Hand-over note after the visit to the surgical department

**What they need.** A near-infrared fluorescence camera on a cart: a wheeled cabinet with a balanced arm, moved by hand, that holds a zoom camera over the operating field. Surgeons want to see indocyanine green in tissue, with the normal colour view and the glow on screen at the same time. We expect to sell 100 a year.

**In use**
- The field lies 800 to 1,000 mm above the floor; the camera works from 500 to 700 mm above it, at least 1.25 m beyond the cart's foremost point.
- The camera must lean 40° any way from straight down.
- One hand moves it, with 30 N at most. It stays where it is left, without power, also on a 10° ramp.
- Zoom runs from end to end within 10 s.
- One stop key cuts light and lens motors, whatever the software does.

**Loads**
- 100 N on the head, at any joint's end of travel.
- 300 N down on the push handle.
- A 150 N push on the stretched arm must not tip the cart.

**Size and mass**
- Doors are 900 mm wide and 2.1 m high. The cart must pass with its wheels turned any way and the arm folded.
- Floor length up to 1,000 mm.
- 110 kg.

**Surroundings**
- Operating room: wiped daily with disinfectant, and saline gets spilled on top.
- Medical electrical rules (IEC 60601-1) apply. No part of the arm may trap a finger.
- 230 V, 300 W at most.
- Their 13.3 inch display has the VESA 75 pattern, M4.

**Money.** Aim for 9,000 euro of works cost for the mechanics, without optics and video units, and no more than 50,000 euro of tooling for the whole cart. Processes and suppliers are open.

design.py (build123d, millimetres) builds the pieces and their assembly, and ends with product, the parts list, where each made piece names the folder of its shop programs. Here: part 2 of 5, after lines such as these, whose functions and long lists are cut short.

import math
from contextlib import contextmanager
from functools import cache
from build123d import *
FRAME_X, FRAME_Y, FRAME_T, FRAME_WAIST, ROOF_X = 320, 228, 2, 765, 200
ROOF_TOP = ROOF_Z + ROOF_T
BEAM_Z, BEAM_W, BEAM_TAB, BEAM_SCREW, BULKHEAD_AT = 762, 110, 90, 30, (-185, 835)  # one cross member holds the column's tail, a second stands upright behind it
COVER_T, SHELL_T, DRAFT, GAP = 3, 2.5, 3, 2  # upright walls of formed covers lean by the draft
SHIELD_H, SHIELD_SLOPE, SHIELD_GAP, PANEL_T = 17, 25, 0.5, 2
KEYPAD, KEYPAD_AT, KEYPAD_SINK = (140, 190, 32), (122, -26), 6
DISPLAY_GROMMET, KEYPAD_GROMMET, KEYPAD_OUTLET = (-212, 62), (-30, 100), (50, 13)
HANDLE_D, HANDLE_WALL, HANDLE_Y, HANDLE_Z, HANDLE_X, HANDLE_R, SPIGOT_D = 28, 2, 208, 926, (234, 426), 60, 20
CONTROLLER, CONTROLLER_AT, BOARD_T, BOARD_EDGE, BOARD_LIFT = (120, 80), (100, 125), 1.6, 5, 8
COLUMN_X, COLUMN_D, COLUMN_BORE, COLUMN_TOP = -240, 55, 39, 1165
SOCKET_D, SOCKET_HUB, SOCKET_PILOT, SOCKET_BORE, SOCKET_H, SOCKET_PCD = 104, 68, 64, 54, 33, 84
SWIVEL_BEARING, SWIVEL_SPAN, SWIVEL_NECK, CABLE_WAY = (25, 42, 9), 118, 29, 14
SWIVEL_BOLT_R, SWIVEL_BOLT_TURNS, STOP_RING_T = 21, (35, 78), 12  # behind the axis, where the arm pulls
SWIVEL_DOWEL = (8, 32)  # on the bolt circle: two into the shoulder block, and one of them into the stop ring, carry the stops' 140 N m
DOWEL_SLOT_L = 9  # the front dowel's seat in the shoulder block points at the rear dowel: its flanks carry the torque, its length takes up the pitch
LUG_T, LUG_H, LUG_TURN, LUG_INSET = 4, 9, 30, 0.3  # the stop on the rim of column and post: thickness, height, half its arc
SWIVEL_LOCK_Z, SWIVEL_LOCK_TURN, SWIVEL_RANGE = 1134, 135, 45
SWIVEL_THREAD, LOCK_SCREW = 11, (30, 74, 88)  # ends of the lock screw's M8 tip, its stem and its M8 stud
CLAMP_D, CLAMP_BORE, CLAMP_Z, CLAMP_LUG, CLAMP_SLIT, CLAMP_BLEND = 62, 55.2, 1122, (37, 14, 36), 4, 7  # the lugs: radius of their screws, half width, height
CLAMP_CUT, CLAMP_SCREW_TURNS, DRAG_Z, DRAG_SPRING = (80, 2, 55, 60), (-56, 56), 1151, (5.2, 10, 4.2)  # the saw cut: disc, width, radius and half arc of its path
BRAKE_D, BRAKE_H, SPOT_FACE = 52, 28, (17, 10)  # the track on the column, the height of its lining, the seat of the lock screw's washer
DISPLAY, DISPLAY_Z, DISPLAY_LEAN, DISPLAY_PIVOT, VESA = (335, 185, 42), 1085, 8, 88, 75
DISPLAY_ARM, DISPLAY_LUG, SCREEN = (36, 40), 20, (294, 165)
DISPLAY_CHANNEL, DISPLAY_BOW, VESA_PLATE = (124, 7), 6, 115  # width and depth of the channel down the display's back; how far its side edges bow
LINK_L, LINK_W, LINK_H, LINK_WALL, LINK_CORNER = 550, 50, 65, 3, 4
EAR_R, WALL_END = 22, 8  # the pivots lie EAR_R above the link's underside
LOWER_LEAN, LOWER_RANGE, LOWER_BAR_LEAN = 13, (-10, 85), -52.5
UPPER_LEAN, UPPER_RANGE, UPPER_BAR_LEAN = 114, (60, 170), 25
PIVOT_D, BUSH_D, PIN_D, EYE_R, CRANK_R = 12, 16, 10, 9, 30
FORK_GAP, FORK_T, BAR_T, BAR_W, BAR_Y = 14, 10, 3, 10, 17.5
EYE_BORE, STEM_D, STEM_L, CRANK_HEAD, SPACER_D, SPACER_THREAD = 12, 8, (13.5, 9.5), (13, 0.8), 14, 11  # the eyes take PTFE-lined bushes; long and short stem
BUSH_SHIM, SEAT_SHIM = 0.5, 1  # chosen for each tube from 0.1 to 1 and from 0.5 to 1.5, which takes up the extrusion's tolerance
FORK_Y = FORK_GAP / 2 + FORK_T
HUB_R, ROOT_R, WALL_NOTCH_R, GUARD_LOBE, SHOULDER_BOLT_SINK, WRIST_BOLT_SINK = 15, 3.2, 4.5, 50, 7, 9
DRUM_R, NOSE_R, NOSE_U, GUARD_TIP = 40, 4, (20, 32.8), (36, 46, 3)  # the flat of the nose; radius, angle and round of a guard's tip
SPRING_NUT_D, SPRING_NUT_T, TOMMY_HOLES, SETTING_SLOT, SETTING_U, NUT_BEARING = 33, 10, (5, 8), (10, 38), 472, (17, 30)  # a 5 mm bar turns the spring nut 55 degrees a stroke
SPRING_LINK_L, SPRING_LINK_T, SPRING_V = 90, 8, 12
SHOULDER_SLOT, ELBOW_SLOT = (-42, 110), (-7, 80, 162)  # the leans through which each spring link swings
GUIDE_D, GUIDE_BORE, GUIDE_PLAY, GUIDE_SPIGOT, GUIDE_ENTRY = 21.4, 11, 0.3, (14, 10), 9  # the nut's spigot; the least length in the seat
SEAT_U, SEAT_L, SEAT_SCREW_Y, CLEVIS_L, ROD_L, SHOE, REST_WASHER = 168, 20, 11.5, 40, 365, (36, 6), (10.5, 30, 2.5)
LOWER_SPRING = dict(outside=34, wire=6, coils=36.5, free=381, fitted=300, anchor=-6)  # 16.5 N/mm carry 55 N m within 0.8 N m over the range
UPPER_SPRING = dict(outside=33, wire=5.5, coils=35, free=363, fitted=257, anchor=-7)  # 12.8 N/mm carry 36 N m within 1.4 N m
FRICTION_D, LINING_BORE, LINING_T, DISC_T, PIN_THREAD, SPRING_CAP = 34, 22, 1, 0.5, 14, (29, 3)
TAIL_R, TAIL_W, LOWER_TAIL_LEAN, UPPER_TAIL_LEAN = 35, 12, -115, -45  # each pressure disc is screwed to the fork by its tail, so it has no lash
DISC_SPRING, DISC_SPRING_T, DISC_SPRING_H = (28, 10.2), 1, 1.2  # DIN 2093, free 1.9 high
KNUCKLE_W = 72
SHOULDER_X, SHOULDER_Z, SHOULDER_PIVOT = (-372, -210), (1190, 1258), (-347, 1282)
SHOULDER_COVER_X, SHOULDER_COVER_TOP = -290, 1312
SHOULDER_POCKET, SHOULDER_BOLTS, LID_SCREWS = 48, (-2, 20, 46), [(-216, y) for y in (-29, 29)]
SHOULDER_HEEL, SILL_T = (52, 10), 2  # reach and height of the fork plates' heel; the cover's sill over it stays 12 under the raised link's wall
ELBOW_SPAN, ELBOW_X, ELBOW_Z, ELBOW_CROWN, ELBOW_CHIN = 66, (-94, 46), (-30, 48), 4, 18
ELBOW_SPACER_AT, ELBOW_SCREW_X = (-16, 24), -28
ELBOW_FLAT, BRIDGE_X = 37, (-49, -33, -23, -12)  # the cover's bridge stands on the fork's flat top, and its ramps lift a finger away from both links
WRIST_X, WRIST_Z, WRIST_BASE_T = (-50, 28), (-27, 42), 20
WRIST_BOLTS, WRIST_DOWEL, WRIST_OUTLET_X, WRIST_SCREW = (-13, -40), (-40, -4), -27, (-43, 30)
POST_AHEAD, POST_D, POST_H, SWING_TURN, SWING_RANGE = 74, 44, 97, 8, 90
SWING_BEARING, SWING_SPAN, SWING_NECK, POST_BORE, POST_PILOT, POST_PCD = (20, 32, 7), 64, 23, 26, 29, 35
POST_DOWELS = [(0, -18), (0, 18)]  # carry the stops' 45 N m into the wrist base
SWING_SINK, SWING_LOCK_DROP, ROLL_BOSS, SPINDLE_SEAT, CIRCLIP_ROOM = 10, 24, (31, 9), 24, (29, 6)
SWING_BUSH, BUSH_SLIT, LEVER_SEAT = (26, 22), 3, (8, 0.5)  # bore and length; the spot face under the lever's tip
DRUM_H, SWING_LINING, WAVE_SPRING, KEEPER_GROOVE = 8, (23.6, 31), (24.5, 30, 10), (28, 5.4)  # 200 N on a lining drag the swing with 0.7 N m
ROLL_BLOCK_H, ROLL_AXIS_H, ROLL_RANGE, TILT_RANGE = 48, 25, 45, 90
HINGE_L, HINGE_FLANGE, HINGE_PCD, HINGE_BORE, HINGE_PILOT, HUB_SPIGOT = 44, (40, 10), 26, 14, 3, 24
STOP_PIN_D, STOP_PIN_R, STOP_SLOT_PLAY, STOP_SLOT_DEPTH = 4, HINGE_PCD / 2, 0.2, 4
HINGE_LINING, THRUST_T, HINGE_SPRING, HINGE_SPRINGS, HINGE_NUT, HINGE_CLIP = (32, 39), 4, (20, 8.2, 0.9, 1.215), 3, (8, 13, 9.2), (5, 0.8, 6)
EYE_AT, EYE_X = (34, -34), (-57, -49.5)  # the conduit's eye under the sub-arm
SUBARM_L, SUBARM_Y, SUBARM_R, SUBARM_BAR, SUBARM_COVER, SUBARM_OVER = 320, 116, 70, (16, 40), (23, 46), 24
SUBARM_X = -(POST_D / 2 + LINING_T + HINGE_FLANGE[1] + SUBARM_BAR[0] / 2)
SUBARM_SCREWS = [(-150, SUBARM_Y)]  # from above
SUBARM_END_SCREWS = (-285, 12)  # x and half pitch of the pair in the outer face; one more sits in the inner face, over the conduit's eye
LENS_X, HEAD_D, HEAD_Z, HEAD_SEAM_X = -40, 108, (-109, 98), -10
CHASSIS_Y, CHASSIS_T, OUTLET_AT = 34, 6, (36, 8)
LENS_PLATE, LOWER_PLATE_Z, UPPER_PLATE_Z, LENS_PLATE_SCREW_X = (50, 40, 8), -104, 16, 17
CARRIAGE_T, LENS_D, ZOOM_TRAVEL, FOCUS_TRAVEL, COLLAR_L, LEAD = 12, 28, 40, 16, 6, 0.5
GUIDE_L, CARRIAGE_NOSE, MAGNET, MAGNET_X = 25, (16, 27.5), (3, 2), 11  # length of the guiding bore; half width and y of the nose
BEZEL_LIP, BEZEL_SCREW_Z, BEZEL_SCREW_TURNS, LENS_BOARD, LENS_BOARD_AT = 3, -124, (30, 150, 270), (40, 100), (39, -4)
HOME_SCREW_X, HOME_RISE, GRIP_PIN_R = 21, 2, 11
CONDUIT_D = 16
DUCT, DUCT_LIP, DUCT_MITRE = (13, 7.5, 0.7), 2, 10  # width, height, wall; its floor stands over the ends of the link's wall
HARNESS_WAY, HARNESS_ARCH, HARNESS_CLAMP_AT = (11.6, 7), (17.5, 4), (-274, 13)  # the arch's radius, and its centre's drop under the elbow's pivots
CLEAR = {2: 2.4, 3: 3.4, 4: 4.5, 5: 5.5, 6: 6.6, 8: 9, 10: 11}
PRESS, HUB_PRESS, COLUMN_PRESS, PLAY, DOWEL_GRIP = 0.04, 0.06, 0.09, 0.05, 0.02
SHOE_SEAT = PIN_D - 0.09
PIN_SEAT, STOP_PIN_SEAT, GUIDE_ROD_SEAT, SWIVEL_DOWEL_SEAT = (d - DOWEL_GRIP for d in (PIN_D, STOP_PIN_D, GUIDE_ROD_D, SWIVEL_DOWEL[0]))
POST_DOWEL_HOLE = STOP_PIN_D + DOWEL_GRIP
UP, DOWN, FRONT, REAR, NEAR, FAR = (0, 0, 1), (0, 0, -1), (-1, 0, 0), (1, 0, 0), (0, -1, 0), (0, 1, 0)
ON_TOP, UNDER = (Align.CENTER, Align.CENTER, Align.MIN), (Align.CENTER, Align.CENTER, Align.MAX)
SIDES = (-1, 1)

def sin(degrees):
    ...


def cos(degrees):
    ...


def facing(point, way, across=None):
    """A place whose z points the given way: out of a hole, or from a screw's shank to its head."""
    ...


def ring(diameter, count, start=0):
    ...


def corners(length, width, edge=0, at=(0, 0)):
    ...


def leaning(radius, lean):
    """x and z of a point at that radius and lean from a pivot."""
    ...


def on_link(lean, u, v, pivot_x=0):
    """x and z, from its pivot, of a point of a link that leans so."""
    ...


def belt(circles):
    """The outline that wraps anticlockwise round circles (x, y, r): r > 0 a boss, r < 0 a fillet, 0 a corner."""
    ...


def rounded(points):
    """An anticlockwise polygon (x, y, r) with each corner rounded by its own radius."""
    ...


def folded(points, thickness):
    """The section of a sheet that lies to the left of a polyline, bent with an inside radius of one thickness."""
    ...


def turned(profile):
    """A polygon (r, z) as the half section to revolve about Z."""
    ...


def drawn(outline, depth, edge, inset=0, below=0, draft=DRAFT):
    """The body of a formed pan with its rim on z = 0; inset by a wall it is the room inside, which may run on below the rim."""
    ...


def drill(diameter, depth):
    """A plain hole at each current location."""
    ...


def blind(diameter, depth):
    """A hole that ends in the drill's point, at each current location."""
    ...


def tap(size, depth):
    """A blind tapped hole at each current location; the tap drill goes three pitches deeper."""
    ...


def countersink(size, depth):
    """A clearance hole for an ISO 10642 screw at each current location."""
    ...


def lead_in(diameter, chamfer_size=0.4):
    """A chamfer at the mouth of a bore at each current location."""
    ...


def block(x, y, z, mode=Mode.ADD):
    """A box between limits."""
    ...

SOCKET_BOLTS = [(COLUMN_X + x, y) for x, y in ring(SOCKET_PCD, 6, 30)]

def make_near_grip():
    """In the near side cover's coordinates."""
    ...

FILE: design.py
@cache
def make_far_grip():
    with BuildPart() as grip:
        add(mirror(make_near_grip(), Plane.YZ, mode=Mode.PRIVATE))
    return grip.part


@cache
def make_push_handle():
    x0, x1 = HANDLE_X
    with BuildPart() as handle:
        with BuildLine() as path:
            FilletPolyline((x0, -HANDLE_Y), (x1, -HANDLE_Y), (x1, HANDLE_Y), (x0, HANDLE_Y), radius=HANDLE_R)
        with BuildSketch(Plane.YZ.offset(x0)):
            with Locations((-HANDLE_Y, 0)):
                Circle(HANDLE_D / 2)
                Circle(HANDLE_D / 2 - HANDLE_WALL, mode=Mode.SUBTRACT)
        sweep(path=path.line)
    return handle.part


@cache
def make_handle_plug():
    r, inside, out = SPIGOT_D / 2, HANDLE_D / 2 - HANDLE_WALL - 0.1, HANDLE_X[0] - ROOF_X
    with BuildPart() as plug:
        revolve(turned([(0, -25), (inside - 1, -25), (inside, -24), (inside, 0), (r, 0), (r, out - 0.5), (r - 0.5, out), (0, out)]), Axis.Z)
        with Locations((0, 0, out)):
            tap(8, 20)
    return plug.part


KEYPAD_SCREWS = corners(*KEYPAD[:2], 12)


def keypad_outline(inset=0):
    return rounded([(i * (KEYPAD[0] / 2 - inset), j * (KEYPAD[1] / 2 - inset), 14 - inset) for i, j in ((-1, -1), (1, -1), (1, 1), (-1, 1))])


@cache
def make_control_panel_case():
    high = KEYPAD[2] - PANEL_T
    with BuildPart() as case:
        add(drawn(keypad_outline(), high, 6))
        add(drawn(keypad_outline(), high, 6, 2), mode=Mode.SUBTRACT)
        with Locations(*[facing((x, y, 0), DOWN) for x, y in KEYPAD_SCREWS]):
            Cylinder(4.5, high - 1, align=UNDER)
            drill(4, 9)
        with Locations((0, 0, high)):
            Box(KEYPAD[0] - 50, KEYPAD[1] - 50, 10, mode=Mode.SUBTRACT)  # the keypad's board hangs in here
        with Locations(facing((-KEYPAD[0] / 2, *KEYPAD_OUTLET), FRONT, UP)):  # a flat seat for the lead's grommet
            Box(18, 18, COVER_T, align=UNDER)
            drill(10, 5)
    return case.part


@cache
def make_control_panel_bottom():
    with BuildPart() as bottom:
        extrude(keypad_outline(), COVER_T, dir=DOWN)
        with Locations(*[facing((x, y, -COVER_T), DOWN) for x, y in KEYPAD_SCREWS]):
            countersink(3, COVER_T)
    return bottom.part


# ---------------------------------------------------------------- column
@cache
def make_column_socket():
    bore, hub, pilot, r = SOCKET_BORE / 2, SOCKET_HUB / 2, SOCKET_PILOT / 2, SOCKET_D / 2
    with BuildPart() as socket:
        revolve(turned([(bore, -6), (pilot - 1, -6), (pilot, -5), (pilot, 0), (r - 0.5, 0), (r, 0.5), (r, 10), (hub, 10), (hub, SOCKET_H - 1),
                        (hub - 1, SOCKET_H), (bore + 0.3, SOCKET_H), (bore, SOCKET_H - 0.3)]), Axis.Z)
        with Locations(*[(x - COLUMN_X, y, 10) for x, y in SOCKET_BOLTS]):
            drill(CLEAR[8], 10)
    return socket.part


COLUMN_Z = ROOF_TOP + SOCKET_H
DISPLAY_SCREW_Z = (DISPLAY_Z - 12, DISPLAY_Z + 12)


def radial(radius, turn, z):
    """A place on a cylinder's wall, facing out."""
    return facing((radius * cos(turn), radius * sin(turn), z), (cos(turn), sin(turn), 0), UP)


def arc_bar(radius, middle, turn, wide):
    """An arc with round ends, turn degrees each way from its middle."""
    with BuildSketch() as bar:
        with BuildLine(mode=Mode.PRIVATE) as arc:
            CenterArc((0, 0), radius, middle - turn, 2 * turn)
        SlotArc(arc.edge(), wide)
    return bar.sketch


def stop_slot(radius, middle, turn, wide):
    """Lets a stop pin or lug of that width go turn degrees each way."""
    return arc_bar(radius, middle, turn - math.degrees(STOP_SLOT_PLAY / radius), wide + 2 * STOP_SLOT_PLAY)


SWIVEL_LUG_R, SWING_LUG_R = (bearing[1] / 2 + LUG_INSET + LUG_T / 2 for bearing in (SWIVEL_BEARING, SWING_BEARING))
SWIVEL_FLOOR, SWING_FLOOR = COLUMN_TOP - 1 - SWIVEL_SPAN, -SWING_SINK - SWING_SPAN
SWIVEL_KEEPER_Z, SWING_KEEPER_Z = SWIVEL_FLOOR + SWIVEL_BEARING[2] + 3.2, SWING_FLOOR + SWING_BEARING[2] + 6  # screws above the lower bearings


@cache
def make_column():
    """z as in the cart. It is pressed into the socket on the top plate, and its tail slides into a second one on the cross member."""
    r, bore, seat, foot, low = COLUMN_D / 2, COLUMN_BORE / 2, SWIVEL_BEARING[1] / 2, (SOCKET_BORE + COLUMN_PRESS) / 2, ROOF_TOP - 6
    tail, end, track, rim = (SOCKET_BORE - PLAY) / 2, BEAM_Z - 6, BRAKE_D / 2, SWIVEL_LUG_R + LUG_T / 2
    with BuildPart() as column:
        revolve(turned([(bore, end), (tail - 1, end), (tail, end + 1), (tail, low), (foot, low + 1), (foot, COLUMN_Z),
                        (r, COLUMN_Z), (r, CLAMP_Z - 1), (track, CLAMP_Z - 1), (track, COLUMN_TOP - track + rim), (rim, COLUMN_TOP), (seat + LUG_INSET, COLUMN_TOP),
                        (seat, COLUMN_TOP - 1), (seat, SWIVEL_FLOOR), (bore, SWIVEL_FLOOR)]), Axis.Z)
        extrude(Pos(0, 0, COLUMN_TOP) * arc_bar(SWIVEL_LUG_R, 180, LUG_TURN, LUG_T), LUG_H, dir=UP)
        for size, turn, z in ((6, 0, SWIVEL_KEEPER_Z), *[(5, 0, z) for z in DISPLAY_SCREW_Z]):
            with Locations(radial(r, turn, z)):
                drill(size, 9)
    return column.part


SWIVEL_COLLAR = SHOULDER_Z[0] - COLUMN_TOP + 1
SWIVEL_BOLTS = [(SWIVEL_BOLT_R * cos(turn), side * SWIVEL_BOLT_R * sin(turn)) for turn in SWIVEL_BOLT_TURNS for side in SIDES]
SWIVEL_DOWELS = ring(2 * SWIVEL_BOLT_R, 2)


@cache
def make_swivel_spindle():
    """z = 0 on the upper bearing; the lower end is M25 x 1.5 for a KM5 locknut."""
    r, bore, neck, rim = SWIVEL_BEARING[0] / 2, CABLE_WAY / 2, SWIVEL_NECK / 2, COLUMN_D / 2
    under, top, end = 2 + STOP_RING_T, SWIVEL_COLLAR, -SWIVEL_SPAN - SWIVEL_THREAD
    with BuildPart() as spindle:
        revolve(turned([(bore, end), (r - 1.2, end), (r, end + 1.2), (r, 0), (neck, 0), (neck, under), (rim, under), (rim, top),
                        (12, top), (12, top + 2.5), (11.5, top + 3), (bore, top + 3)]), Axis.Z)
        with Locations(*[(x, y, top) for x, y in SWIVEL_BOLTS]):
            drill(CLEAR[6], top - under)
        with Locations(*[(x, y, top) for x, y in SWIVEL_DOWELS]):
            drill(SWIVEL_DOWEL_SEAT, top - under)
    return spindle.part


@cache
def make_stop_ring():
    """The lower half of the collar over the column, whose lug runs in its slot."""
    bore, rim = (SWIVEL_NECK + 2 * PLAY) / 2, COLUMN_D / 2
    with BuildPart() as stop:
        revolve(turned([(bore, 0), (rim - 0.5, 0), (rim, 0.5), (rim, STOP_RING_T), (bore + 0.5, STOP_RING_T), (bore, STOP_RING_T - 0.5)]), Axis.Z)
        extrude(stop_slot(SWIVEL_LUG_R, 180, LUG_TURN + SWIVEL_RANGE, LUG_T), LUG_H - 0.5, dir=UP, mode=Mode.SUBTRACT)
        with Locations(*[(x, y, STOP_RING_T) for x, y in SWIVEL_BOLTS]):
            drill(6, STOP_RING_T)
        with Locations((*SWIVEL_DOWELS[0], STOP_RING_T)):
            drill(SWIVEL_DOWEL[0], STOP_RING_T)
        with Locations(*[radial(rim, turn, STOP_RING_T / 2) for turn in CLAMP_SCREW_TURNS]):
            tap(5, 8)
    return stop.part


@cache
def make_swivel_sleeve():
    """Spaces the inner rings; z = 0 on top of the upper bearing."""
    bore, _, wide = SWIVEL_BEARING
    with BuildPart() as sleeve:
        with Locations((0, 0, -wide)):
            Cylinder(SWIVEL_NECK / 2, SWIVEL_SPAN - 2 * wide, align=UNDER)
            drill(bore + PLAY, SWIVEL_SPAN)
    return sleeve.part


CLAMP_TURN, CLAMP_TOP = SWIVEL_LOCK_TURN + 90, COLUMN_TOP + 1 + STOP_RING_T
CLAMP_SCREWS = [radial(CLAMP_D / 2, turn - CLAMP_TURN, CLAMP_TOP - STOP_RING_T / 2 - CLAMP_Z) for turn in CLAMP_SCREW_TURNS]
LOCK_SEAT, DRAG_SEAT = (facing((CLAMP_LUG[0], -CLAMP_LUG[1], z - CLAMP_Z), NEAR) for z in (SWIVEL_LOCK_Z, DRAG_Z))


@cache
def make_swivel_clamp():
    """Underside on z = 0, lugs toward +x. The closed ring above the saw cut is screwed to the stop ring; the slit band below it grips the column."""
    (screws, half, high), (disc, cut, path, arc), tall = CLAMP_LUG, CLAMP_CUT, CLAMP_TOP - CLAMP_Z
    root = math.ceil(math.sqrt((CLAMP_D / 2 + CLAMP_BLEND) ** 2 - (half + CLAMP_BLEND) ** 2))
    with BuildPart() as clamp:
        Cylinder(CLAMP_D / 2, tall, align=ON_TOP, rotation=(0, 0, 90))
        lug = [(screws + 5, half - 3, 3), (root, half + CLAMP_BLEND, -CLAMP_BLEND)]
        extrude(belt([(0, 0, CLAMP_D / 2), *[(x, -y, r) for x, y, r in lug[::-1]], *lug]), high, dir=UP)
        Cylinder(CLAMP_BORE / 2, tall, align=ON_TOP, mode=Mode.SUBTRACT)
        extrude(Pos(0, 0, high) * arc_bar(path, 0, arc, disc), cut, dir=UP, mode=Mode.SUBTRACT)
        block((0, CLAMP_D), (-CLAMP_SLIT / 2, CLAMP_SLIT / 2), (0, high), Mode.SUBTRACT)
        for size, seat in ((8, LOCK_SEAT), (5, DRAG_SEAT)):
            with Locations(seat):
                drill(CLEAR[size], half)
                drill(size, 2 * half)
        with Locations(LOCK_SEAT * Pos(0, 0, SPOT_FACE[1])):
            drill(*SPOT_FACE)
        with Locations(*CLAMP_SCREWS):
            countersink(5, 5)
    return clamp.part


@cache
def make_lock_screw():
    tip, stem, stud = LOCK_SCREW
    with BuildPart() as screw:
        revolve(turned([(0, 0), (3.1, 0), (4, 0.9), (4, tip), (8, tip), (11, tip + 3), (11, stem), (4, stem), (4, stud - 0.8), (3.2, stud), (0, stud)]), Axis.Z)
    return screw.part


@cache
def make_display_arm():
    """About the column's axis; a saddle at one end, the display's pivot at the other."""
    wide, high = DISPLAY_ARM
    with BuildPart() as arm:
        with BuildSketch():
            add(rounded([(22, -wide / 2, 0), (DISPLAY_PIVOT + 12, -wide / 2, 3), (DISPLAY_PIVOT + 12, wide / 2, 3), (22, wide / 2, 0)]))
            Circle(COLUMN_D / 2, mode=Mode.SUBTRACT)
            with Locations((58, 0)):
                RectangleRounded(36, wide - 12, 7, mode=Mode.SUBTRACT)
        extrude(amount=high / 2, both=True)
        with Locations(*[facing((DISPLAY_PIVOT + 12, 0, z - DISPLAY_Z), REAR) for z in DISPLAY_SCREW_Z]):
            drill(9.5, 25)
            with Locations((0, 0, 40 - DISPLAY_PIVOT - 12)):
                drill(CLEAR[5], 14)
        with Locations(facing((DISPLAY_PIVOT, wide / 2, 0), FAR)):
            drill(CLEAR[6], wide)
    return arm.part


@cache
def make_display_bracket():
    """Its back lies on the display's VESA 75 face, z = 0; two lugs, bent up out of its side windows, clasp the display arm."""
    t, x = FRAME_T, DISPLAY_ARM[0] / 2 + FRAME_T
    with BuildPart() as bracket:
        with BuildSketch():
            RectangleRounded(VESA_PLATE, VESA_PLATE, 6)
            with PolarLocations(x - 2 * t, 2):
                Rectangle(35, 40, align=(Align.MIN, Align.CENTER), mode=Mode.SUBTRACT)
            with PolarLocations(0, 2):
                add(rounded([(-12, 27, 3), (12, 27, 3), (28, 50, 3), (-28, 50, 3)]), mode=Mode.SUBTRACT)
        extrude(amount=t)
        extrude(Plane.XZ * folded([(-x, DISPLAY_LUG + 12), (-x, 0), (x, 0), (x, DISPLAY_LUG + 12)], t), 16, both=True)
        with Locations(*[(u, v, t) for u, v in corners(VESA, VESA)]):
            drill(CLEAR[4], t)
        with Locations(facing((x, 0, DISPLAY_LUG), REAR)):
            drill(CLEAR[6], 2 * x)
    return bracket.part


# ---------------------------------------------------------------- knuckles
SHOULDER_FORK_BOLTS = [(SHOULDER_PIVOT[0] + x, side * (FORK_Y - FORK_T / 2)) for x in SHOULDER_BOLTS for side in SIDES]
DOWEL_SLOT_AT = (COLUMN_X - SWIVEL_BOLT_R, 0)


@cache
def make_shoulder_block():
    """x as in the cart, underside on z = 0."""
    (x0, x1), high, y = SHOULDER_X, SHOULDER_Z[1] - SHOULDER_Z[0], KNUCKLE_W / 2
    with BuildPart() as shoulder:
        extrude(rounded([(x0, -y, 4), (x1, -y, 4), (x1, y, 4), (x0, y, 4)]), high, dir=UP)
        with BuildSketch(Plane.XY.offset(high)):  # the harness turns forward in this pocket and rises between the fork plates
            with Locations((-251, 0)):
                RectangleRounded(74, KNUCKLE_W - 19, 9)
            with Locations((-325, 0)):
                SlotOverall(86, FORK_GAP)
        extrude(amount=-SHOULDER_POCKET, mode=Mode.SUBTRACT)
        with Locations(facing((COLUMN_X, 0, 0), DOWN, REAR)):
            drill(CABLE_WAY, 21)
            drill(24.1, 3.5)
            with Locations(*SWIVEL_BOLTS):
                drill(CLEAR[6], 21)
            with Locations(SWIVEL_DOWELS[0]):
                drill(SWIVEL_DOWEL[0], 21)
        with BuildSketch():
            with Locations(DOWEL_SLOT_AT):
                SlotOverall(DOWEL_SLOT_L, SWIVEL_DOWEL[0] + DOWEL_GRIP)
        extrude(amount=high - SHOULDER_POCKET, mode=Mode.SUBTRACT)
        with Locations(facing((*HARNESS_CLAMP_AT, 0), DOWN)):
            drill(5, 21)
        with Locations(*[facing((x, v, 0), DOWN) for x, v in SHOULDER_FORK_BOLTS]):
            drill(CLEAR[6], high)
            drill(11, SHOULDER_BOLT_SINK)
        with Locations(*[(x, v, high) for x, v in LID_SCREWS]):
            tap(3, 8)
    return shoulder.part


def fork_plate(outline, pivots, anchors, stems, edge_taps):
    """One of a pair, drawn in x and z about its first pivot, with reamed holes for pivot pins, spring anchors, and the stems of crank pins and spacers."""
    with BuildPart() as plate:
        extrude(belt(outline), FORK_T, dir=UP)
        for diameter, spots in ((PIVOT_D, pivots), (PIN_SEAT, anchors), (STEM_D, stems)):
            for x, z in spots:
                with Locations((x, z, FORK_T)):
                    drill(diameter, FORK_T)
                with Locations((x, z, FORK_T), facing((x, z, 0), DOWN)):
                    lead_in(diameter)
        for size, depth, x, z, way in edge_taps:
            with Locations(facing((x, z, FORK_T / 2), way)):
                tap(size, depth)
    return plate.part


LOWER_ANCHOR, UPPER_ANCHOR, LOWER_CRANK, UPPER_CRANK = (leaning(CRANK_R, lean) for lean in (LOWER_SPRING["anchor"], UPPER_SPRING["anchor"], LOWER_BAR_LEAN, UPPER_BAR_LEAN))
SHOULDER_SPACER = leaning(TAIL_R, LOWER_TAIL_LEAN)
ELBOW_SPACERS = [ELBOW_SPACER_AT, on_link(UPPER_TAIL_LEAN, TAIL_R, 0, -ELBOW_SPAN)]


def lobe(bar_lean, side, pivot_x=0):
    """A round beside a crank eye. With the eyes these fill the link's open end, so that no finger gets in."""
    x, z = leaning(CRANK_R, bar_lean + side * GUARD_LOBE)
    return pivot_x + x, z, EYE_R


def drum(raised, pivot_x=0):
    """The round under a link's top wall, and its nose, on which the bottom wall lies when the link is raised so far."""
    return [(pivot_x, 0, DRUM_R), *[(*on_link(raised, u, ROOM_V[0] + NOSE_R, pivot_x), NOSE_R) for u in NOSE_U[::-1]]]


def guard_drum(raised):
    """The same round on a guard, where it ends short of the cable duct."""
    v = ROOM_V[0] + DUCT[1] + 0.5 + GUARD_TIP[2]
    return [(0, 0, DRUM_R), (*on_link(raised, math.sqrt((DRUM_R - GUARD_TIP[2] + 0.1) ** 2 - v**2), v), GUARD_TIP[2]), (0, 0, EYE_R)]


def finger_guard(outline, holes):
    """Fills the gap between two fork plates, and hangs on their pins (diameter, x, z).."""
    with BuildPart() as guard:
        extrude(belt(outline), FORK_GAP / 2 - 0.2, both=True)
        for diameter, x, z in holes:
            with Locations((x, z, FORK_GAP / 2)):
                drill(diameter + 0.4, FORK_GAP)
    return guard.part


def spring_link_slot(anchor, leans, *more):
    """Between a guard's cheeks, too narrow for a finger: it fans out from the spring link's eye through these leans."""
    eye = EYE_R + 0.6
    sides = [(anchor[0] + x, anchor[1] + z, eye) for x, z in (leaning(2 * DRUM_R, lean) for lean in leans)]
    extrude(belt([(*anchor, eye), *sides, *more]), SPRING_LINK_T / 2 + 0.5, both=True, mode=Mode.SUBTRACT)


@cache
def make_shoulder_guard():
    pins = [(PIVOT_D, 0, 0), (PIN_D, *LOWER_ANCHOR), (STEM_D, *LOWER_CRANK), (SPACER_D, *SHOULDER_SPACER)]
    with BuildPart() as guard:
        add(finger_guard([(DRUM_R, -12, 0), *guard_drum(LOWER_RANGE[0])], pins))
        spring_link_slot(LOWER_ANCHOR, SHOULDER_SLOT)
    return guard.part


ARCH_AT = on_link(LOWER_RANGE[0], -HARNESS_ARCH[1], 0, ELBOW_SPAN / 2)  # from the upper link's pivot, midway between the folded links


@cache
def make_elbow_guard():
    """About the upper link's pivot. The harness slides through its arch, which keeps it from bending tighter.."""
    radius, (wide, high), (toe, heel) = HARNESS_ARCH[0], HARNESS_WAY, (ELBOW_SPAN + x for x in (BRIDGE_X[0], BRIDGE_X[-1]))
    outline = [(EYE_R + 1, 1, 0), (ELBOW_SPAN - EYE_R - 0.5, 1, 0), (heel, ELBOW_FLAT, 0), (toe, ELBOW_FLAT + 6, -6), *guard_drum(UPPER_RANGE[0])]
    with BuildPart() as guard:
        add(finger_guard(outline, [(PIVOT_D, 0, 0), (PIN_D, *UPPER_ANCHOR), *[(SPACER_D, x + ELBOW_SPAN, z) for x, z in ELBOW_SPACERS]]))
        spring_link_slot(UPPER_ANCHOR, ELBOW_SLOT, (0, 0, EYE_R + 0.6))
        with BuildSketch():
            with Locations(ARCH_AT):
                Circle(radius + high / 2)
                Circle(radius - high / 2, mode=Mode.SUBTRACT)
        extrude(amount=wide / 2, both=True, mode=Mode.SUBTRACT)
    return guard.part


@cache
def make_knuckle_guard():
    """At a link's far end; the crank pins stand on +y, and its tip stays clear of the cable duct."""
    reach, turn, tip = GUARD_TIP
    return finger_guard([(0, 0, EYE_R), (*leaning(reach, -turn), tip), lobe(0, 0), lobe(0, 1)], [(PIVOT_D, 0, 0), (STEM_D, 0, CRANK_R)])


@cache
def make_shoulder_fork_plate():
    """The link's bottom wall meets the drum's nose when raised, and with its end the front face when lowered."""
    back, forward = LOWER_RANGE
    base, (heel, high) = SHOULDER_Z[1] - SHOULDER_PIVOT[1], SHOULDER_HEEL
    root = math.sqrt((DRUM_R + ROOT_R + 0.1) ** 2 - (base + high + ROOT_R) ** 2)
    outline = [(on_link(forward, WALL_END, base)[0], base, 0), (heel, base, 0), (heel, base + high, 0), (root, base + high + ROOT_R, -ROOT_R),
               *drum(back), (0, 0, HUB_R), (*on_link(forward, WALL_END + ROOT_R, -16), -ROOT_R)]
    with BuildPart() as plate:
        add(fork_plate(outline, [(0, 0)], [LOWER_ANCHOR], [LOWER_CRANK, SHOULDER_SPACER], [(6, 11, x, base, NEAR) for x in SHOULDER_BOLTS[:-1]]))
        with Locations(facing((SHOULDER_BOLTS[-1], base, FORK_T / 2), NEAR)):
            drill(6, high)
    return plate.part


@cache
def make_elbow_fork_plate():
    raised, hanging = UPPER_RANGE
    front = -ELBOW_SPAN
    anchor, crank = (front + UPPER_ANCHOR[0], UPPER_ANCHOR[1]), (front + UPPER_CRANK[0], UPPER_CRANK[1])
    outline = [(0, 0, HUB_R), lobe(LOWER_BAR_LEAN, -1), (*LOWER_CRANK, EYE_R), lobe(LOWER_BAR_LEAN, 1), *[(x, ELBOW_FLAT + 6, -6) for x in (BRIDGE_X[-1], BRIDGE_X[0])],
               *drum(raised, front), (front, 0, HUB_R), (*on_link(hanging, WALL_END + ROOT_R, -16, front), -ROOT_R),
               (*on_link(hanging, WALL_END, -26, front), 0), (-30, -12, 0), (-21, -4, -5)]
    return fork_plate(outline, [(0, 0), (front, 0)], [anchor], [LOWER_CRANK, crank, *ELBOW_SPACERS], [(3, 8, ELBOW_SCREW_X, ELBOW_FLAT, FAR)])


@cache
def make_elbow_spacer():
    """Pressed into both fork plates up to its shoulders, it lines up their bores."""
    stem, gap, end = (STEM_D + PRESS) / 2, FORK_GAP / 2, FORK_Y - 0.5
    half = [(SPACER_D / 2, gap), (stem, gap), (stem, end - 0.4), (stem - 0.4, end), (0, end)]
    with BuildPart() as spacer:
        revolve(turned([(r, -z) for r, z in half[::-1]] + half), Axis.Z)
        with Locations(*[facing((0, 0, side * end), (0, 0, side)) for side in SIDES]):
            tap(5, SPACER_THREAD)
    return spacer.part


@cache
def make_wrist_fork_plate():
    base = WRIST_Z[0]
    outline = [(-46, base, 0), (-7.5, base, 0), (-4.3, -19, -ROOT_R), (0, 0, HUB_R), lobe(UPPER_BAR_LEAN, -1), (*UPPER_CRANK, EYE_R), lobe(UPPER_BAR_LEAN, 1), (*WRIST_DOWEL, 6)]
    with BuildPart() as plate:
        add(fork_plate(outline, [(0, 0)], [], [UPPER_CRANK], [(6, 11, x, base, NEAR) for x in WRIST_BOLTS]))
        with Locations((*WRIST_DOWEL, FORK_T)):  # a dowel lines up the pair's bores
            drill(STOP_PIN_SEAT, FORK_T)
    return plate.part


def knuckle_cover(x, z, slots, edge=4, crown=0):
    """A hood that is open below, with slots (x, z) of the link's width where the links swing."""
    y, slot = KNUCKLE_W / 2, LINK_W / 2 + 1
    with BuildPart() as hood:
        for wall, roof, mode in ((0, 0, Mode.ADD), (SHELL_T, 3, Mode.SUBTRACT)):
            with BuildPart(mode=mode) as body:
                front, back = (x[0] + wall, z[1] - roof), (x[1] - wall, z[1] - roof)
                with BuildSketch(Plane.XZ):
                    with BuildLine():
                        Polyline(front, (front[0], z[0]), (back[0], z[0]), back)
                        if crown:
                            SagittaArc(front, back, crown)
                        else:
                            Line(front, back)
                    make_face()
                extrude(amount=y - wall, both=True)
                fillet(body.edges().filter_by(lambda e: e.center().Z > z[0] + 1), edge - roof)
        for slot_x, slot_z in slots:
            block(slot_x, (-slot, slot), slot_z, Mode.SUBTRACT)
    return hood.part


@cache
def make_shoulder_cover():
    """x as in the cart, standing on z = 0; its tail is the lid of the shoulder block. Behind the link it is open down to a sill, so nothing closes on a finger."""
    (x0, x1), high, y, sill = SHOULDER_X, SHOULDER_COVER_TOP - SHOULDER_Z[1], KNUCKLE_W / 2, SHOULDER_HEEL[1] + 0.2
    with BuildPart() as cover:
        add(knuckle_cover((x0, SHOULDER_COVER_X), (0, high), [((x0, SHOULDER_COVER_X - 5), (0, high)), ((x0, SHOULDER_COVER_X), (sill + SILL_T, high))]))
        block((SHOULDER_PIVOT[0] + DRUM_R + 2, SHOULDER_COVER_X - 2), (2 - y, y - 2), (sill, sill + SILL_T))
        extrude(rounded([(SHOULDER_COVER_X - 2, -y, 0), (x1, -y, 4), (x1, y, 4), (SHOULDER_COVER_X - 2, y, 0)]), 3, dir=UP)
        with Locations(*[(x, v, 3) for x, v in LID_SCREWS]):
            countersink(3, 3)
    return cover.part

@cache
def make_elbow_cover():
    """Two crowned cheeks on a bridge, their lower front corners cut back."""
    top, (toe, crown, crown_end, heel) = ELBOW_Z[1], BRIDGE_X
    with BuildPart() as cover:
        add(knuckle_cover(ELBOW_X, ELBOW_Z, [(ELBOW_X, (ELBOW_Z[0], top + ELBOW_CROWN))], crown=ELBOW_CROWN))
        split(bisect_by=Plane(origin=(ELBOW_X[0] + ELBOW_CHIN, 0, ELBOW_Z[0]), z_dir=(1, 0, 1)))
        bridge = [(toe, ELBOW_FLAT, 0), (heel, ELBOW_FLAT, 0), (heel, ELBOW_FLAT + 1, 0), (crown_end, top, 3), (crown, top, 3), (toe, ELBOW_FLAT + 1, 0)]
        extrude(Plane.XZ * rounded(bridge), KNUCKLE_W / 2 - SHELL_T + 0.5, both=True)
        with Locations(*[(ELBOW_SCREW_X, side * (FORK_Y - FORK_T / 2), top) for side in SIDES]):
            countersink(3, top - ELBOW_FLAT)
    return cover.part


@cache
def make_wrist_cover():
    with BuildPart() as cover:
        add(knuckle_cover(WRIST_X, WRIST_Z, [((WRIST_X[0] + 4.5, WRIST_X[1]), WRIST_Z)], 8))  # well rounded, so the rolled sub-arm passes over it
        with Locations(*[facing((WRIST_SCREW[0], side * WRIST_SCREW[1], WRIST_Z[0]), DOWN) for side in SIDES]):
            Box(10, 8, 14, align=UNDER)
            drill(4, 9)
    return cover.part


WRIST_FORK_BOLTS = [(x, side * (FORK_Y - FORK_T / 2)) for x in WRIST_BOLTS for side in SIDES]


@cache
def make_wrist_base():
    """About the wrist's pivot, top on z = 0; forked at the rear, where the link dips."""
    y, slot, back = KNUCKLE_W / 2, LINK_W / 2 + 1, WRIST_X[1]
    half = [(WRIST_X[0] + 4, -y + 4, 4), (back - 3, -y + 3, 3), (back - 3, -slot - 3, 3), (1, -slot + 5.5, -5.5)]
    with BuildPart() as base:
        extrude(belt([(-POST_AHEAD, 0, POST_D / 2 + 1), *half, *[(x, -v, r) for x, v, r in half[::-1]]]), WRIST_BASE_T, dir=DOWN)
        with Locations((-POST_AHEAD, 0, 0)):
            drill(POST_PILOT + 0.1, 3.5)
            with Locations(*POST_DOWELS):
                drill(STOP_PIN_SEAT, WRIST_BASE_T)
        with Locations((WRIST_OUTLET_X, 0, 0)):
            drill(16, WRIST_BASE_T)  # M16 x 1.5 for the conduit fitting
        post_bolts = [(x - POST_AHEAD, v) for x, v in ring(POST_PCD, 4, 45)]
        for size, head, depth, spots in ((6, 11, WRIST_BOLT_SINK, WRIST_FORK_BOLTS), (4, 8, 10, post_bolts), (3, 6.5, 10, [(WRIST_SCREW[0], side * WRIST_SCREW[1]) for side in SIDES])):
            with Locations(*[facing((x, v, -WRIST_BASE_T), DOWN) for x, v in spots]):
                drill(CLEAR[size], WRIST_BASE_T)
                drill(head, depth)
    return base.part


# ---------------------------------------------------------------- links: x along the link, z toward its top
LINK_V = (-EAR_R, LINK_H - EAR_R)
ROOM_V = (LINK_V[0] + LINK_WALL, LINK_V[1] - LINK_WALL)
TAIL_SLEEVE_L = LINK_W / 2 + LINING_T - FORK_Y
BUSH_SEAT_Y, SEAT_W, SEAT_V = LINK_W / 2 - LINK_WALL - BUSH_SHIM, 2 * FORK_Y - 0.4, (ROOM_V[0] + 0.1, ROOM_V[1] - 0.1 - SEAT_SHIM)
SEAT_SCREWS = [facing((SEAT_U + SEAT_L / 2, side * SEAT_SCREW_Y, v), way) for v, way in zip(LINK_V, (DOWN, UP)) for side in SIDES]


@cache
def make_link_tube():
    low, high = LINK_V
    with BuildPart() as link:
        with BuildSketch(Plane.YZ.offset(-EAR_R)):
            with Locations((0, (low + high) / 2)):
                RectangleRounded(LINK_W, LINK_H, LINK_CORNER)
                RectangleRounded(LINK_W - 2 * LINK_WALL, LINK_H - 2 * LINK_WALL, LINK_CORNER - LINK_WALL, mode=Mode.SUBTRACT)
        extrude(amount=LINK_L + 2 * EAR_R)
        root = 8.5  # the side walls run on as ears round the pivots
        near = [(WALL_END, high + 1, 0), (WALL_END - root, EAR_R + root + 0.1, -root), (0, 0, EAR_R), (WALL_END + 4, low, 0), (WALL_END + 4, low - 1, 0)]
        extrude(Plane.XZ * belt(near + [(LINK_L - u, v, r) for u, v, r in near[::-1]]), LINK_W, both=True, mode=Mode.INTERSECT)
        with BuildSketch(Plane.XY.offset(low)):
            with Locations((WALL_END - 20, 0), (LINK_L - WALL_END + 20, 0)):
                RectangleRounded(40, LINK_W - 2 * LINK_WALL, WALL_NOTCH_R)
        extrude(amount=LINK_WALL + 2, mode=Mode.SUBTRACT)
        with Locations(*[facing((u, LINK_W / 2, 0), FAR) for u in (0, LINK_L)]):
            drill(BUSH_D, LINK_W)
        with Locations(*SEAT_SCREWS):
            countersink(4, LINK_WALL)
        with BuildSketch(Plane.XY.offset(high)):
            with Locations((SETTING_U, 0)):
                SlotOverall(*SETTING_SLOT[::-1], rotation=90)
        extrude(amount=-LINK_WALL, mode=Mode.SUBTRACT)
    return link.part


@cache
def make_pivot_bush():
    """Pressed into a link's wall from inside, over a shim; its flange runs against the fork plate."""
    bore, r, flange, end = (PIVOT_D + PRESS + PLAY + 0.01) / 2, (BUSH_D + PRESS) / 2, FORK_Y + 0.1 - BUSH_SEAT_Y, LINK_WALL
    with BuildPart() as bush:
        revolve(turned([(bore, flange), (9.2, flange), (9.5, flange + 0.3), (9.5, 0), (r, 0), (r, end - 0.3), (r - 0.3, end), (bore + 0.3, end), (bore, end - 0.3)]), Axis.Z)
    return bush.part


@cache
def make_pivot_pin():
    r, end = (PIVOT_D + PRESS) / 2, LINK_W / 2
    with BuildPart() as pin:
        revolve(turned([(0, -end), (r - 0.4, -end), (r, 0.4 - end), (r, end - 0.4), (r - 0.4, end), (0, end)]), Axis.Z)
    return pin.part


@cache
def make_friction_pin():
    """Pressed in flush with the link's walls; the screws in its ends hold the spring caps."""
    with BuildPart() as pin:
        add(make_pivot_pin())
        with Locations(*[facing((0, 0, side * LINK_W / 2), (0, 0, side)) for side in SIDES]):
            tap(6, PIN_THREAD)
    return pin.part


def crank_pin(stem_l):
    """Pressed into a fork plate up to its shoulder, which is z = 0."""
    stem, r, (head, thick), neck = (STEM_D + PRESS) / 2, (PIN_D - 0.03) / 2, CRANK_HEAD, BAR_Y + BAR_T + 0.2 - FORK_Y
    with BuildPart() as pin:
        revolve(turned([(0, -stem_l), (stem - 0.4, -stem_l), (stem, 0.4 - stem_l), (stem, 0), (r, 0), (r, neck), (head / 2, neck), (head / 2, neck + thick), (0, neck + thick)]), Axis.Z)
    return pin.part


@cache
def make_crank_pin():
    return crank_pin(STEM_L[0])


@cache
def make_short_crank_pin():
    return crank_pin(STEM_L[1])


def lining(bore, outside):
    with BuildPart() as washer:
        with BuildSketch():
            Circle(outside / 2)
            Circle(bore / 2, mode=Mode.SUBTRACT)
        extrude(amount=LINING_T)
    return washer.part


@cache
def make_friction_washer():
    return lining(LINING_BORE, FRICTION_D)


@cache
def make_pressure_disc():
    """A leaf: its tail is stiff against turning, and follows the lining's wear with less than 30 N."""
    with BuildPart() as disc:
        with BuildSketch() as outline:
            Circle(FRICTION_D / 2)
            with Locations((TAIL_R / 2, 0)):
                SlotCenterToCenter(TAIL_R, TAIL_W)
            fillet([v for v in outline.vertices() if 0 < v.X < FRICTION_D / 2], 3)
            Circle(DISC_SPRING[1] / 2 + 0.1, mode=Mode.SUBTRACT)
            with Locations((TAIL_R, 0)):
                Circle(CLEAR[5] / 2, mode=Mode.SUBTRACT)
        extrude(amount=DISC_T)
    return disc.part


SPIGOT_L = LINING_T + DISC_T + 2 * DISC_SPRING_H


@cache
def make_spring_cap():
    """Screwed tight on the friction pin, whose end is z = 0."""
    spigot, r, top = DISC_SPRING[1] / 2 - PLAY, SPRING_CAP[0] / 2, SPIGOT_L + SPRING_CAP[1]
    with BuildPart() as cap:
        revolve(turned([(0, 0), (spigot, 0), (spigot, SPIGOT_L), (r, SPIGOT_L), (r, top - 0.5), (r - 0.5, top), (0, top)]), Axis.Z)
        with Locations((0, 0, top)):
            countersink(6, top)
    return cap.part


@cache
def make_levelling_bar():
    with BuildPart() as bar:
        with BuildSketch() as outline:
            with Locations((LINK_L / 2, 0)):
                Rectangle(LINK_L, BAR_W)
            with Locations((0, 0), (LINK_L, 0)):
                Circle(EYE_R)
            fillet([v for v in outline.vertices() if abs(v.Y) > 1], 10)
            with Locations((0, 0), (LINK_L, 0)):
                Circle(EYE_BORE / 2, mode=Mode.SUBTRACT)
        extrude(amount=BAR_T)
    return bar.part


@cache
def make_spring_link():
    """Bowed, so that it clears the pivot pin when the link hangs."""
    with BuildPart() as link:
        with BuildSketch():
            add(belt([(0, 0, EYE_R), (CRANK_R, -18, -20), (SPRING_LINK_L, 0, EYE_R), (CRANK_R, -6, 20)]))
            with Locations((0, 0), (SPRING_LINK_L, 0)):
                Circle(EYE_BORE / 2, mode=Mode.SUBTRACT)
        extrude(amount=SPRING_LINK_T)
    return link.part


@cache
def make_slide_shoe():
    """About the clevis pin; slides on the link's top and bottom walls."""
    x, (low, high) = SHOE[0] / 2, (ROOM_V[0] - SPRING_V + 0.25, ROOM_V[1] - SPRING_V - 0.25)
    with BuildPart() as shoe:
        extrude(rounded([(-x, low, 4), (x, low, 4), (x, high, 4), (-x, high, 4)]), SHOE[1], dir=UP)
        with Locations((0, 0, SHOE[1])):
            drill(SHOE_SEAT, SHOE[1])
    return shoe.part


@cache
def make_spring_seat():
    """x across the link, y toward its top, z along it; the spring's guide slides in its bore, and the cable duct passes through its notch."""
    x, (low, high) = SEAT_W / 2, SEAT_V
    with BuildPart() as seat:
        with BuildSketch():
            add(rounded([(-x, low, 1), (x, low, 1), (x, high, 1), (-x, high, 1)]))
            with Locations((0, low)):
                RectangleRounded(DUCT[0] + 2, 2 * (DUCT[1] + 3), 4.5, mode=Mode.SUBTRACT)
            with Locations((0, SPRING_V)):
                Circle((GUIDE_D + GUIDE_PLAY) / 2, mode=Mode.SUBTRACT)
        extrude(amount=SEAT_L)
        with Locations(*[facing((side * SEAT_SCREW_Y, v, SEAT_L / 2), way) for v, way in ((low, NEAR), (high, FAR)) for side in SIDES]):
            tap(4, 11)
    return seat.part


@cache
def make_seat_shim():
    with BuildPart() as shim:
        with BuildSketch():
            RectangleRounded(SEAT_L, SEAT_W - 2, 1)
            with Locations(*[(0, side * SEAT_SCREW_Y) for side in SIDES]):
                Circle(CLEAR[4] / 2, mode=Mode.SUBTRACT)
        extrude(amount=SEAT_SHIM)
    return shim.part


def balance_spring(outside, wire, fitted, **_):
    with BuildPart() as spring:
        Cylinder(outside / 2, fitted, align=ON_TOP)
        Cylinder(outside / 2 - wire, fitted, align=ON_TOP, mode=Mode.SUBTRACT)
    return spring.part


@cache
def make_lower_spring():
    return balance_spring(**LOWER_SPRING)


@cache
def make_upper_spring():
    return balance_spring(**UPPER_SPRING)


NUT_STEP = THRUST_T + 0.2


@cache
def make_spring_nut():
    """Tapped M10 and set with thread locker. The spring bears on z = 0 through a needle bearing, so turning does not wind it up; the knurled spigot holds its guide."""
    r, step, spigot, top, end = SPRING_NUT_D / 2, (NUT_BEARING[0] - PLAY) / 2, GUIDE_SPIGOT[0] / 2 + 0.05, SPRING_NUT_T, -NUT_STEP - GUIDE_SPIGOT[1]
    with BuildPart() as nut:
        revolve(turned([(5, end), (spigot - 0.6, end), (spigot, end + 0.6), (spigot, -NUT_STEP), (step, -NUT_STEP), (step, 0), (r, 0), (r, top - 0.5), (r - 0.5, top), (5, top)]), Axis.Z)
        with Locations(*[radial(r, 360 * k / TOMMY_HOLES[1], top / 2) for k in range(TOMMY_HOLES[1])]):
            blind(TOMMY_HOLES[0], 7)
    return nut.part


def spring_guide(spring, lean, limits):
    """Runs close on the tension rod, and still reaches into the seat where the spring is longest.."""
    r, long = GUIDE_D / 2, round(spring["fitted"] + max(clevis_stroke(spring, lean, limits))) + GUIDE_ENTRY
    with BuildPart() as guide:
        revolve(turned([(GUIDE_BORE / 2, -long), (r - 1, -long), (r, 1 - long), (r, 0), (GUIDE_BORE / 2, 0)]), Axis.Z)
        drill(GUIDE_SPIGOT[0], GUIDE_SPIGOT[1] + 1)
    return guide.part


@cache
def make_spring_guide():
    return spring_guide(LOWER_SPRING, LOWER_LEAN, LOWER_RANGE)


@cache
def make_short_spring_guide():
    return spring_guide(UPPER_SPRING, UPPER_LEAN, UPPER_RANGE)


# ---------------------------------------------------------------- post and sub-arm
@cache
def make_wrist_post():
    """Rim on z = 0."""
    r, bore, seat, pilot = POST_D / 2, POST_BORE / 2, SWING_BEARING[1] / 2, POST_PILOT / 2
    room, low = CIRCLIP_ROOM[0] / 2, SWING_FLOOR - CIRCLIP_ROOM[1]
    with BuildPart() as post:
        revolve(turned([(bore, -POST_H - 3), (pilot - 0.3, -POST_H - 3), (pilot, -POST_H - 2.7), (pilot, -POST_H), (r, -POST_H), (r, 0),
                        (seat + LUG_INSET, 0), (seat, -1), (seat, SWING_FLOOR), (room, SWING_FLOOR), (room, low), (bore, low)]), Axis.Z)
        extrude(arc_bar(SWING_LUG_R, 180 + SWING_TURN, LUG_TURN, LUG_T), LUG_H, dir=UP)
        with Locations(*[facing((x, y, -POST_H), DOWN) for x, y in ring(POST_PCD, 4, 45)]):
            tap(4, 12)
        with Locations(*[facing((x, y, -POST_H), DOWN) for x, y in POST_DOWELS]):
            blind(POST_DOWEL_HOLE, 10)
        for size, turn, z in ((6, -90, -SWING_LOCK_DROP), (5, 90, -SWING_LOCK_DROP), (5, 90, SWING_KEEPER_Z)):
            with Locations(radial(r, turn, z)):
                drill(size, 8)
    return post.part


SWING_LOCK = SWING_SINK - SWING_LOCK_DROP
JOURNAL_END = SWING_LOCK - SWING_BUSH[1] / 2 - 1
KEEPER_Z = (SWING_BEARING[2] - SWING_SPAN, JOURNAL_END - DRUM_H - WAVE_SPRING[2] - 2 * LINING_T)


@cache
def make_swing_spindle():
    """z = 0 lies SWING_SINK under the post's rim; the top is pressed into the roll block, and the groove takes a DIN 471 circlip."""
    r, journal, seat, top, clip = SWING_BEARING[0] / 2, (SWING_BUSH[0] - PLAY) / 2, (SWING_BEARING[0] + HUB_PRESS) / 2, 1.5 + SPINDLE_SEAT, -SWING_SPAN
    with BuildPart() as spindle:
        revolve(turned([(0, clip - 5), (r - 0.6, clip - 5), (r, clip - 4.4), (r, clip - 1.3), (r - 0.5, clip - 1.3), (r - 0.5, clip), (r, clip), (r, JOURNAL_END),
                        (journal - 0.5, JOURNAL_END), (journal, JOURNAL_END + 0.5), (journal, 2), (seat, 2), (seat, top - 0.6), (seat - 0.6, top), (0, top)]), Axis.Z)
    return spindle.part


@cache
def make_swing_bush():
    """About its middle, and greased. The lever bears on -y, a screw in the post keys it on +y, and the slit lies behind, away from the head's weight.."""
    (bore, long), r = SWING_BUSH, (SWING_BEARING[1] - PLAY) / 2
    with BuildPart() as bush:
        Cylinder(r, long)
        Cylinder(bore / 2, long, mode=Mode.SUBTRACT)
        block((0, r), (-BUSH_SLIT / 2, BUSH_SLIT / 2), (-long, long), Mode.SUBTRACT)
        with Locations(radial(SWING_BEARING[1] / 2, -90, 0)):
            drill(*LEVER_SEAT)
        with Locations(radial(r, 90, 0)):
            drill(5.1, 5)
    return bush.part


@cache
def make_swing_sleeve():
    """Between the spindle's journal and the ball bearing; a set screw in its drum makes it turn the drag lining with the spindle."""
    bore, neck, drum = (SWING_BEARING[0] + PLAY) / 2, SWING_NECK / 2, SWING_BEARING[1] / 2 - 0.5
    low, under = SWING_BEARING[2] - SWING_SPAN, JOURNAL_END - DRUM_H
    with BuildPart() as sleeve:
        revolve(turned([(bore, low), (neck, low), (neck, under), (drum, under), (drum, JOURNAL_END), (bore, JOURNAL_END)]), Axis.Z)
        with Locations(radial(drum, 0, JOURNAL_END - DRUM_H / 2)):
            drill(4, drum - bore + 1)
    return sleeve.part


@cache
def make_keeper_ring():
    """Stands on the outer ring and carries the wave spring."""
    bore, r, root, (low, top) = SWING_LINING[0] / 2, SWING_BEARING[1] / 2 - PLAY, KEEPER_GROOVE[0] / 2, KEEPER_Z
    under, over = (SWING_KEEPER_Z + SWING_SINK + side * KEEPER_GROOVE[1] / 2 for side in SIDES)
    with BuildPart() as keeper:
        revolve(turned([(bore + 2, low), (r, low), (r, under), (root, under), (root, over), (r, over), (r, top), (bore, top), (bore, low + 2)]), Axis.Z)
    return keeper.part


@cache
def make_swing_lining():
    return lining(*SWING_LINING)


@cache
def make_roll_block():
    """About the roll axis, which is x; its boss reaches into the post, whose lug runs in the slot round it."""
    low = -ROLL_AXIS_H
    with BuildPart() as roll:
        with BuildSketch(Plane.XY.offset(low)):
            RectangleRounded(HINGE_L, POST_D, 2)
        extrude(amount=ROLL_BLOCK_H)
        with Locations(facing((-HINGE_L / 2, 0, 0), FRONT)):
            drill(HINGE_BORE, HINGE_L)
            lead_in(HINGE_BORE)
        extrude(Plane.YZ.offset(-HINGE_L / 2) * stop_slot(STOP_PIN_R, 90, ROLL_RANGE, STOP_PIN_D), STOP_SLOT_DEPTH, dir=REAR, mode=Mode.SUBTRACT)
        extrude(Pos(0, 0, low) * stop_slot(SWING_LUG_R, 180, LUG_TURN + SWING_RANGE, LUG_T), LUG_H - 0.5, dir=UP, mode=Mode.SUBTRACT)
        with Locations(facing((0, 0, low - ROLL_BOSS[1]), DOWN)):
            Cylinder(ROLL_BOSS[0] / 2, ROLL_BOSS[1], align=UNDER)
            drill(SWING_BEARING[0], SPINDLE_SEAT)
    return roll.part


HINGE_NUT_Z = THRUST_T + HINGE_SPRINGS * HINGE_SPRING[3]
HINGE_CLIP_Z = HINGE_NUT_Z + HINGE_NUT[2] + 0.5


@cache
def make_hinge_shaft():
    """For roll and tilt alike. The flange lies below z = 0; the stop pin stands on +y. The stub is M8, and its tip is grooved for a DIN 6799 clip."""
    r, rim, back, face = (PIVOT_D - PLAY) / 2, HINGE_FLANGE[0] / 2, -HINGE_FLANGE[1], LINING_T + HINGE_L
    stub, (groove, wide, tip), clip = HINGE_NUT[0] / 2, HINGE_CLIP, LINING_T + HINGE_L + HINGE_CLIP_Z
    with BuildPart() as shaft:
        revolve(turned([(0, back - HINGE_PILOT), (r - 0.5, back - HINGE_PILOT), (r, back - HINGE_PILOT + 0.5), (r, back), (rim, back), (rim, -0.5),
                        (rim - 0.5, 0), (r, 0), (r, face - 2), (r - 0.5, face - 1.5), (stub, face - 1.5), (stub, clip - 1.3), (tip / 2, clip - 0.3), (tip / 2, clip),
                        (groove / 2, clip), (groove / 2, clip + wide), (tip / 2, clip + wide), (tip / 2, clip + wide + 1.2), (0, clip + wide + 1.2)]), Axis.Z)
        with Locations(*ring(HINGE_PCD, 4, 45)):
            drill(5, HINGE_FLANGE[1])
        with Locations((0, STOP_PIN_R)):
            drill(STOP_PIN_SEAT, HINGE_FLANGE[1])
    return shaft.part


@cache
def make_hinge_lining():
    return lining(*HINGE_LINING)


@cache
def make_tilt_hub():
    """Its spigot is pressed into the sub-arm bar; the face toward the head lies on z = 0."""
    bore, r, spigot, step = HINGE_BORE / 2, HINGE_FLANGE[0] / 2, (HUB_SPIGOT + HUB_PRESS) / 2, HINGE_L - SUBARM_BAR[0]
    with BuildPart() as hub:
        revolve(turned([(bore, 0), (r - 0.5, 0), (r, 0.5), (r, step), (spigot, step), (spigot, HINGE_L - 0.6), (spigot - 0.6, HINGE_L),
                        (bore + 0.4, HINGE_L), (bore, HINGE_L - 0.4)]), Axis.Z)
        extrude(stop_slot(STOP_PIN_R, 90, TILT_RANGE, STOP_PIN_D), STOP_SLOT_DEPTH, dir=UP, mode=Mode.SUBTRACT)
    return hub.part


def subarm_body(wide, low, high, beyond=0):
    """A section carried out sideways from the post and round to the head."""
    start = -SUBARM_OVER - beyond
    with BuildPart() as arm:
        with BuildLine() as path:
            FilletPolyline((SUBARM_X, start), (SUBARM_X, SUBARM_Y), (start - SUBARM_L, SUBARM_Y), radius=SUBARM_R)
        with BuildSketch(Plane.XZ.offset(-start)):
            with Locations((SUBARM_X, (low + high) / 2)):
                Rectangle(wide, high - low)
        sweep(path=path.line)
    return arm.part


def subarm_side_screws(half):
    """Places so far out from the sub-arm's middle."""
    x, z = SUBARM_END_SCREWS
    return [facing((SUBARM_X - half, EYE_AT[0], 0), FRONT), *[facing((x, SUBARM_Y + half, side * z), FAR) for side in SIDES]]


@cache
def make_subarm_bar():
    thick, high = SUBARM_BAR
    with BuildPart() as bar:
        add(subarm_body(thick, -high / 2, high / 2))
        with Locations(facing((SUBARM_X - thick / 2, 0, 0), FRONT, UP)):
            drill(PIVOT_D, thick)
            with Locations(*ring(HINGE_PCD, 4, 45)):
                countersink(5, thick)
        with Locations(facing((-SUBARM_L, SUBARM_Y + thick / 2, 0), FAR)):
            drill(HUB_SPIGOT, thick)
        with Locations(*[(x, y, high / 2) for x, y in SUBARM_SCREWS], *subarm_side_screws(thick / 2)):
            tap(3, 8)
    return bar.part


@cache
def make_subarm_cover():
    wide, high = SUBARM_COVER
    bar, notch = SUBARM_BAR[1] / 2, HINGE_FLANGE[0] / 2 + 0.5
    with BuildPart() as cover:
        add(subarm_body(wide, -high / 2, high / 2, 3.5))
        fillet(cover.edges().filter_by(Axis.Z).filter_by(lambda e: e.center().Y < 0 or e.center().X < -SUBARM_L) + cover.edges().group_by(Axis.Z)[-1], 3.5)
        add(subarm_body(SUBARM_BAR[0] + 1, -high, bar, 0.7), mode=Mode.SUBTRACT)
        for place, reach in ((facing((SUBARM_X, 0, 0), REAR, UP), (0, wide)), (facing((-SUBARM_L, SUBARM_Y, 0), FAR, UP), (-wide, wide))):
            with Locations(place * Pos(0, 0, reach[1])):
                drill(2 * notch, reach[1] - reach[0])
                Box(high, 2 * notch, reach[1] - reach[0], align=(Align.MAX, Align.CENTER, Align.MAX), mode=Mode.SUBTRACT)
        with BuildSketch(Plane.YZ.offset(EYE_X[0])):
            add(belt([(EYE_AT[0] - 8, 3 - bar, 3), (*EYE_AT, CONDUIT_D / 2 + 3), (EYE_AT[0] + 8, 3 - bar, 3)]))
            with Locations(EYE_AT):
                Circle(CONDUIT_D / 2 + 0.2, mode=Mode.SUBTRACT)
        extrude(amount=EYE_X[1] - EYE_X[0])
        with Locations(*subarm_side_screws(SUBARM_BAR[0] / 2)):  # pads
            Cylinder(5, 1, align=ON_TOP)
        with Locations(*[(x, y, high / 2) for x, y in SUBARM_SCREWS], *subarm_side_screws(wide / 2)):
            countersink(3, 4)
    return cover.part


# ---------------------------------------------------------------- camera head
ZOOM_Z = LOWER_PLATE_Z + LENS_PLATE[2] + (CARRIAGE_T + ZOOM_TRAVEL) / 2
COLLAR_Z = ZOOM_Z + (ZOOM_TRAVEL - CARRIAGE_T) / 2 + GUIDE_L
FOCUS_Z = COLLAR_Z + COLLAR_L + GUIDE_L + (FOCUS_TRAVEL - CARRIAGE_T) / 2
OPTICS_H = UPPER_PLATE_Z + LENS_PLATE[2] - LOWER_PLATE_Z
CHASSIS_OUT = CHASSIS_Y + CHASSIS_T
PLATE_MIDDLES = [z + LENS_PLATE[2] / 2 for z in (LOWER_PLATE_Z, UPPER_PLATE_Z)]
LENS_PLATE_SCREWS = [(LENS_X + side * LENS_PLATE_SCREW_X, z) for z in PLATE_MIDDLES for side in SIDES]
LENS_BOARD_SCREWS = corners(*LENS_BOARD, BOARD_EDGE, LENS_BOARD_AT)
HOME_SENSORS = [(LENS_X + HOME_SCREW_X, z - travel / 2 + HOME_RISE) for z, travel in ((ZOOM_Z, ZOOM_TRAVEL), (FOCUS_Z, FOCUS_TRAVEL))]  # at the lower end of each travel
BRACKET_Y = SUBARM_Y + SUBARM_BAR[0] / 2 - HINGE_L - LINING_T - HINGE_FLANGE[1]
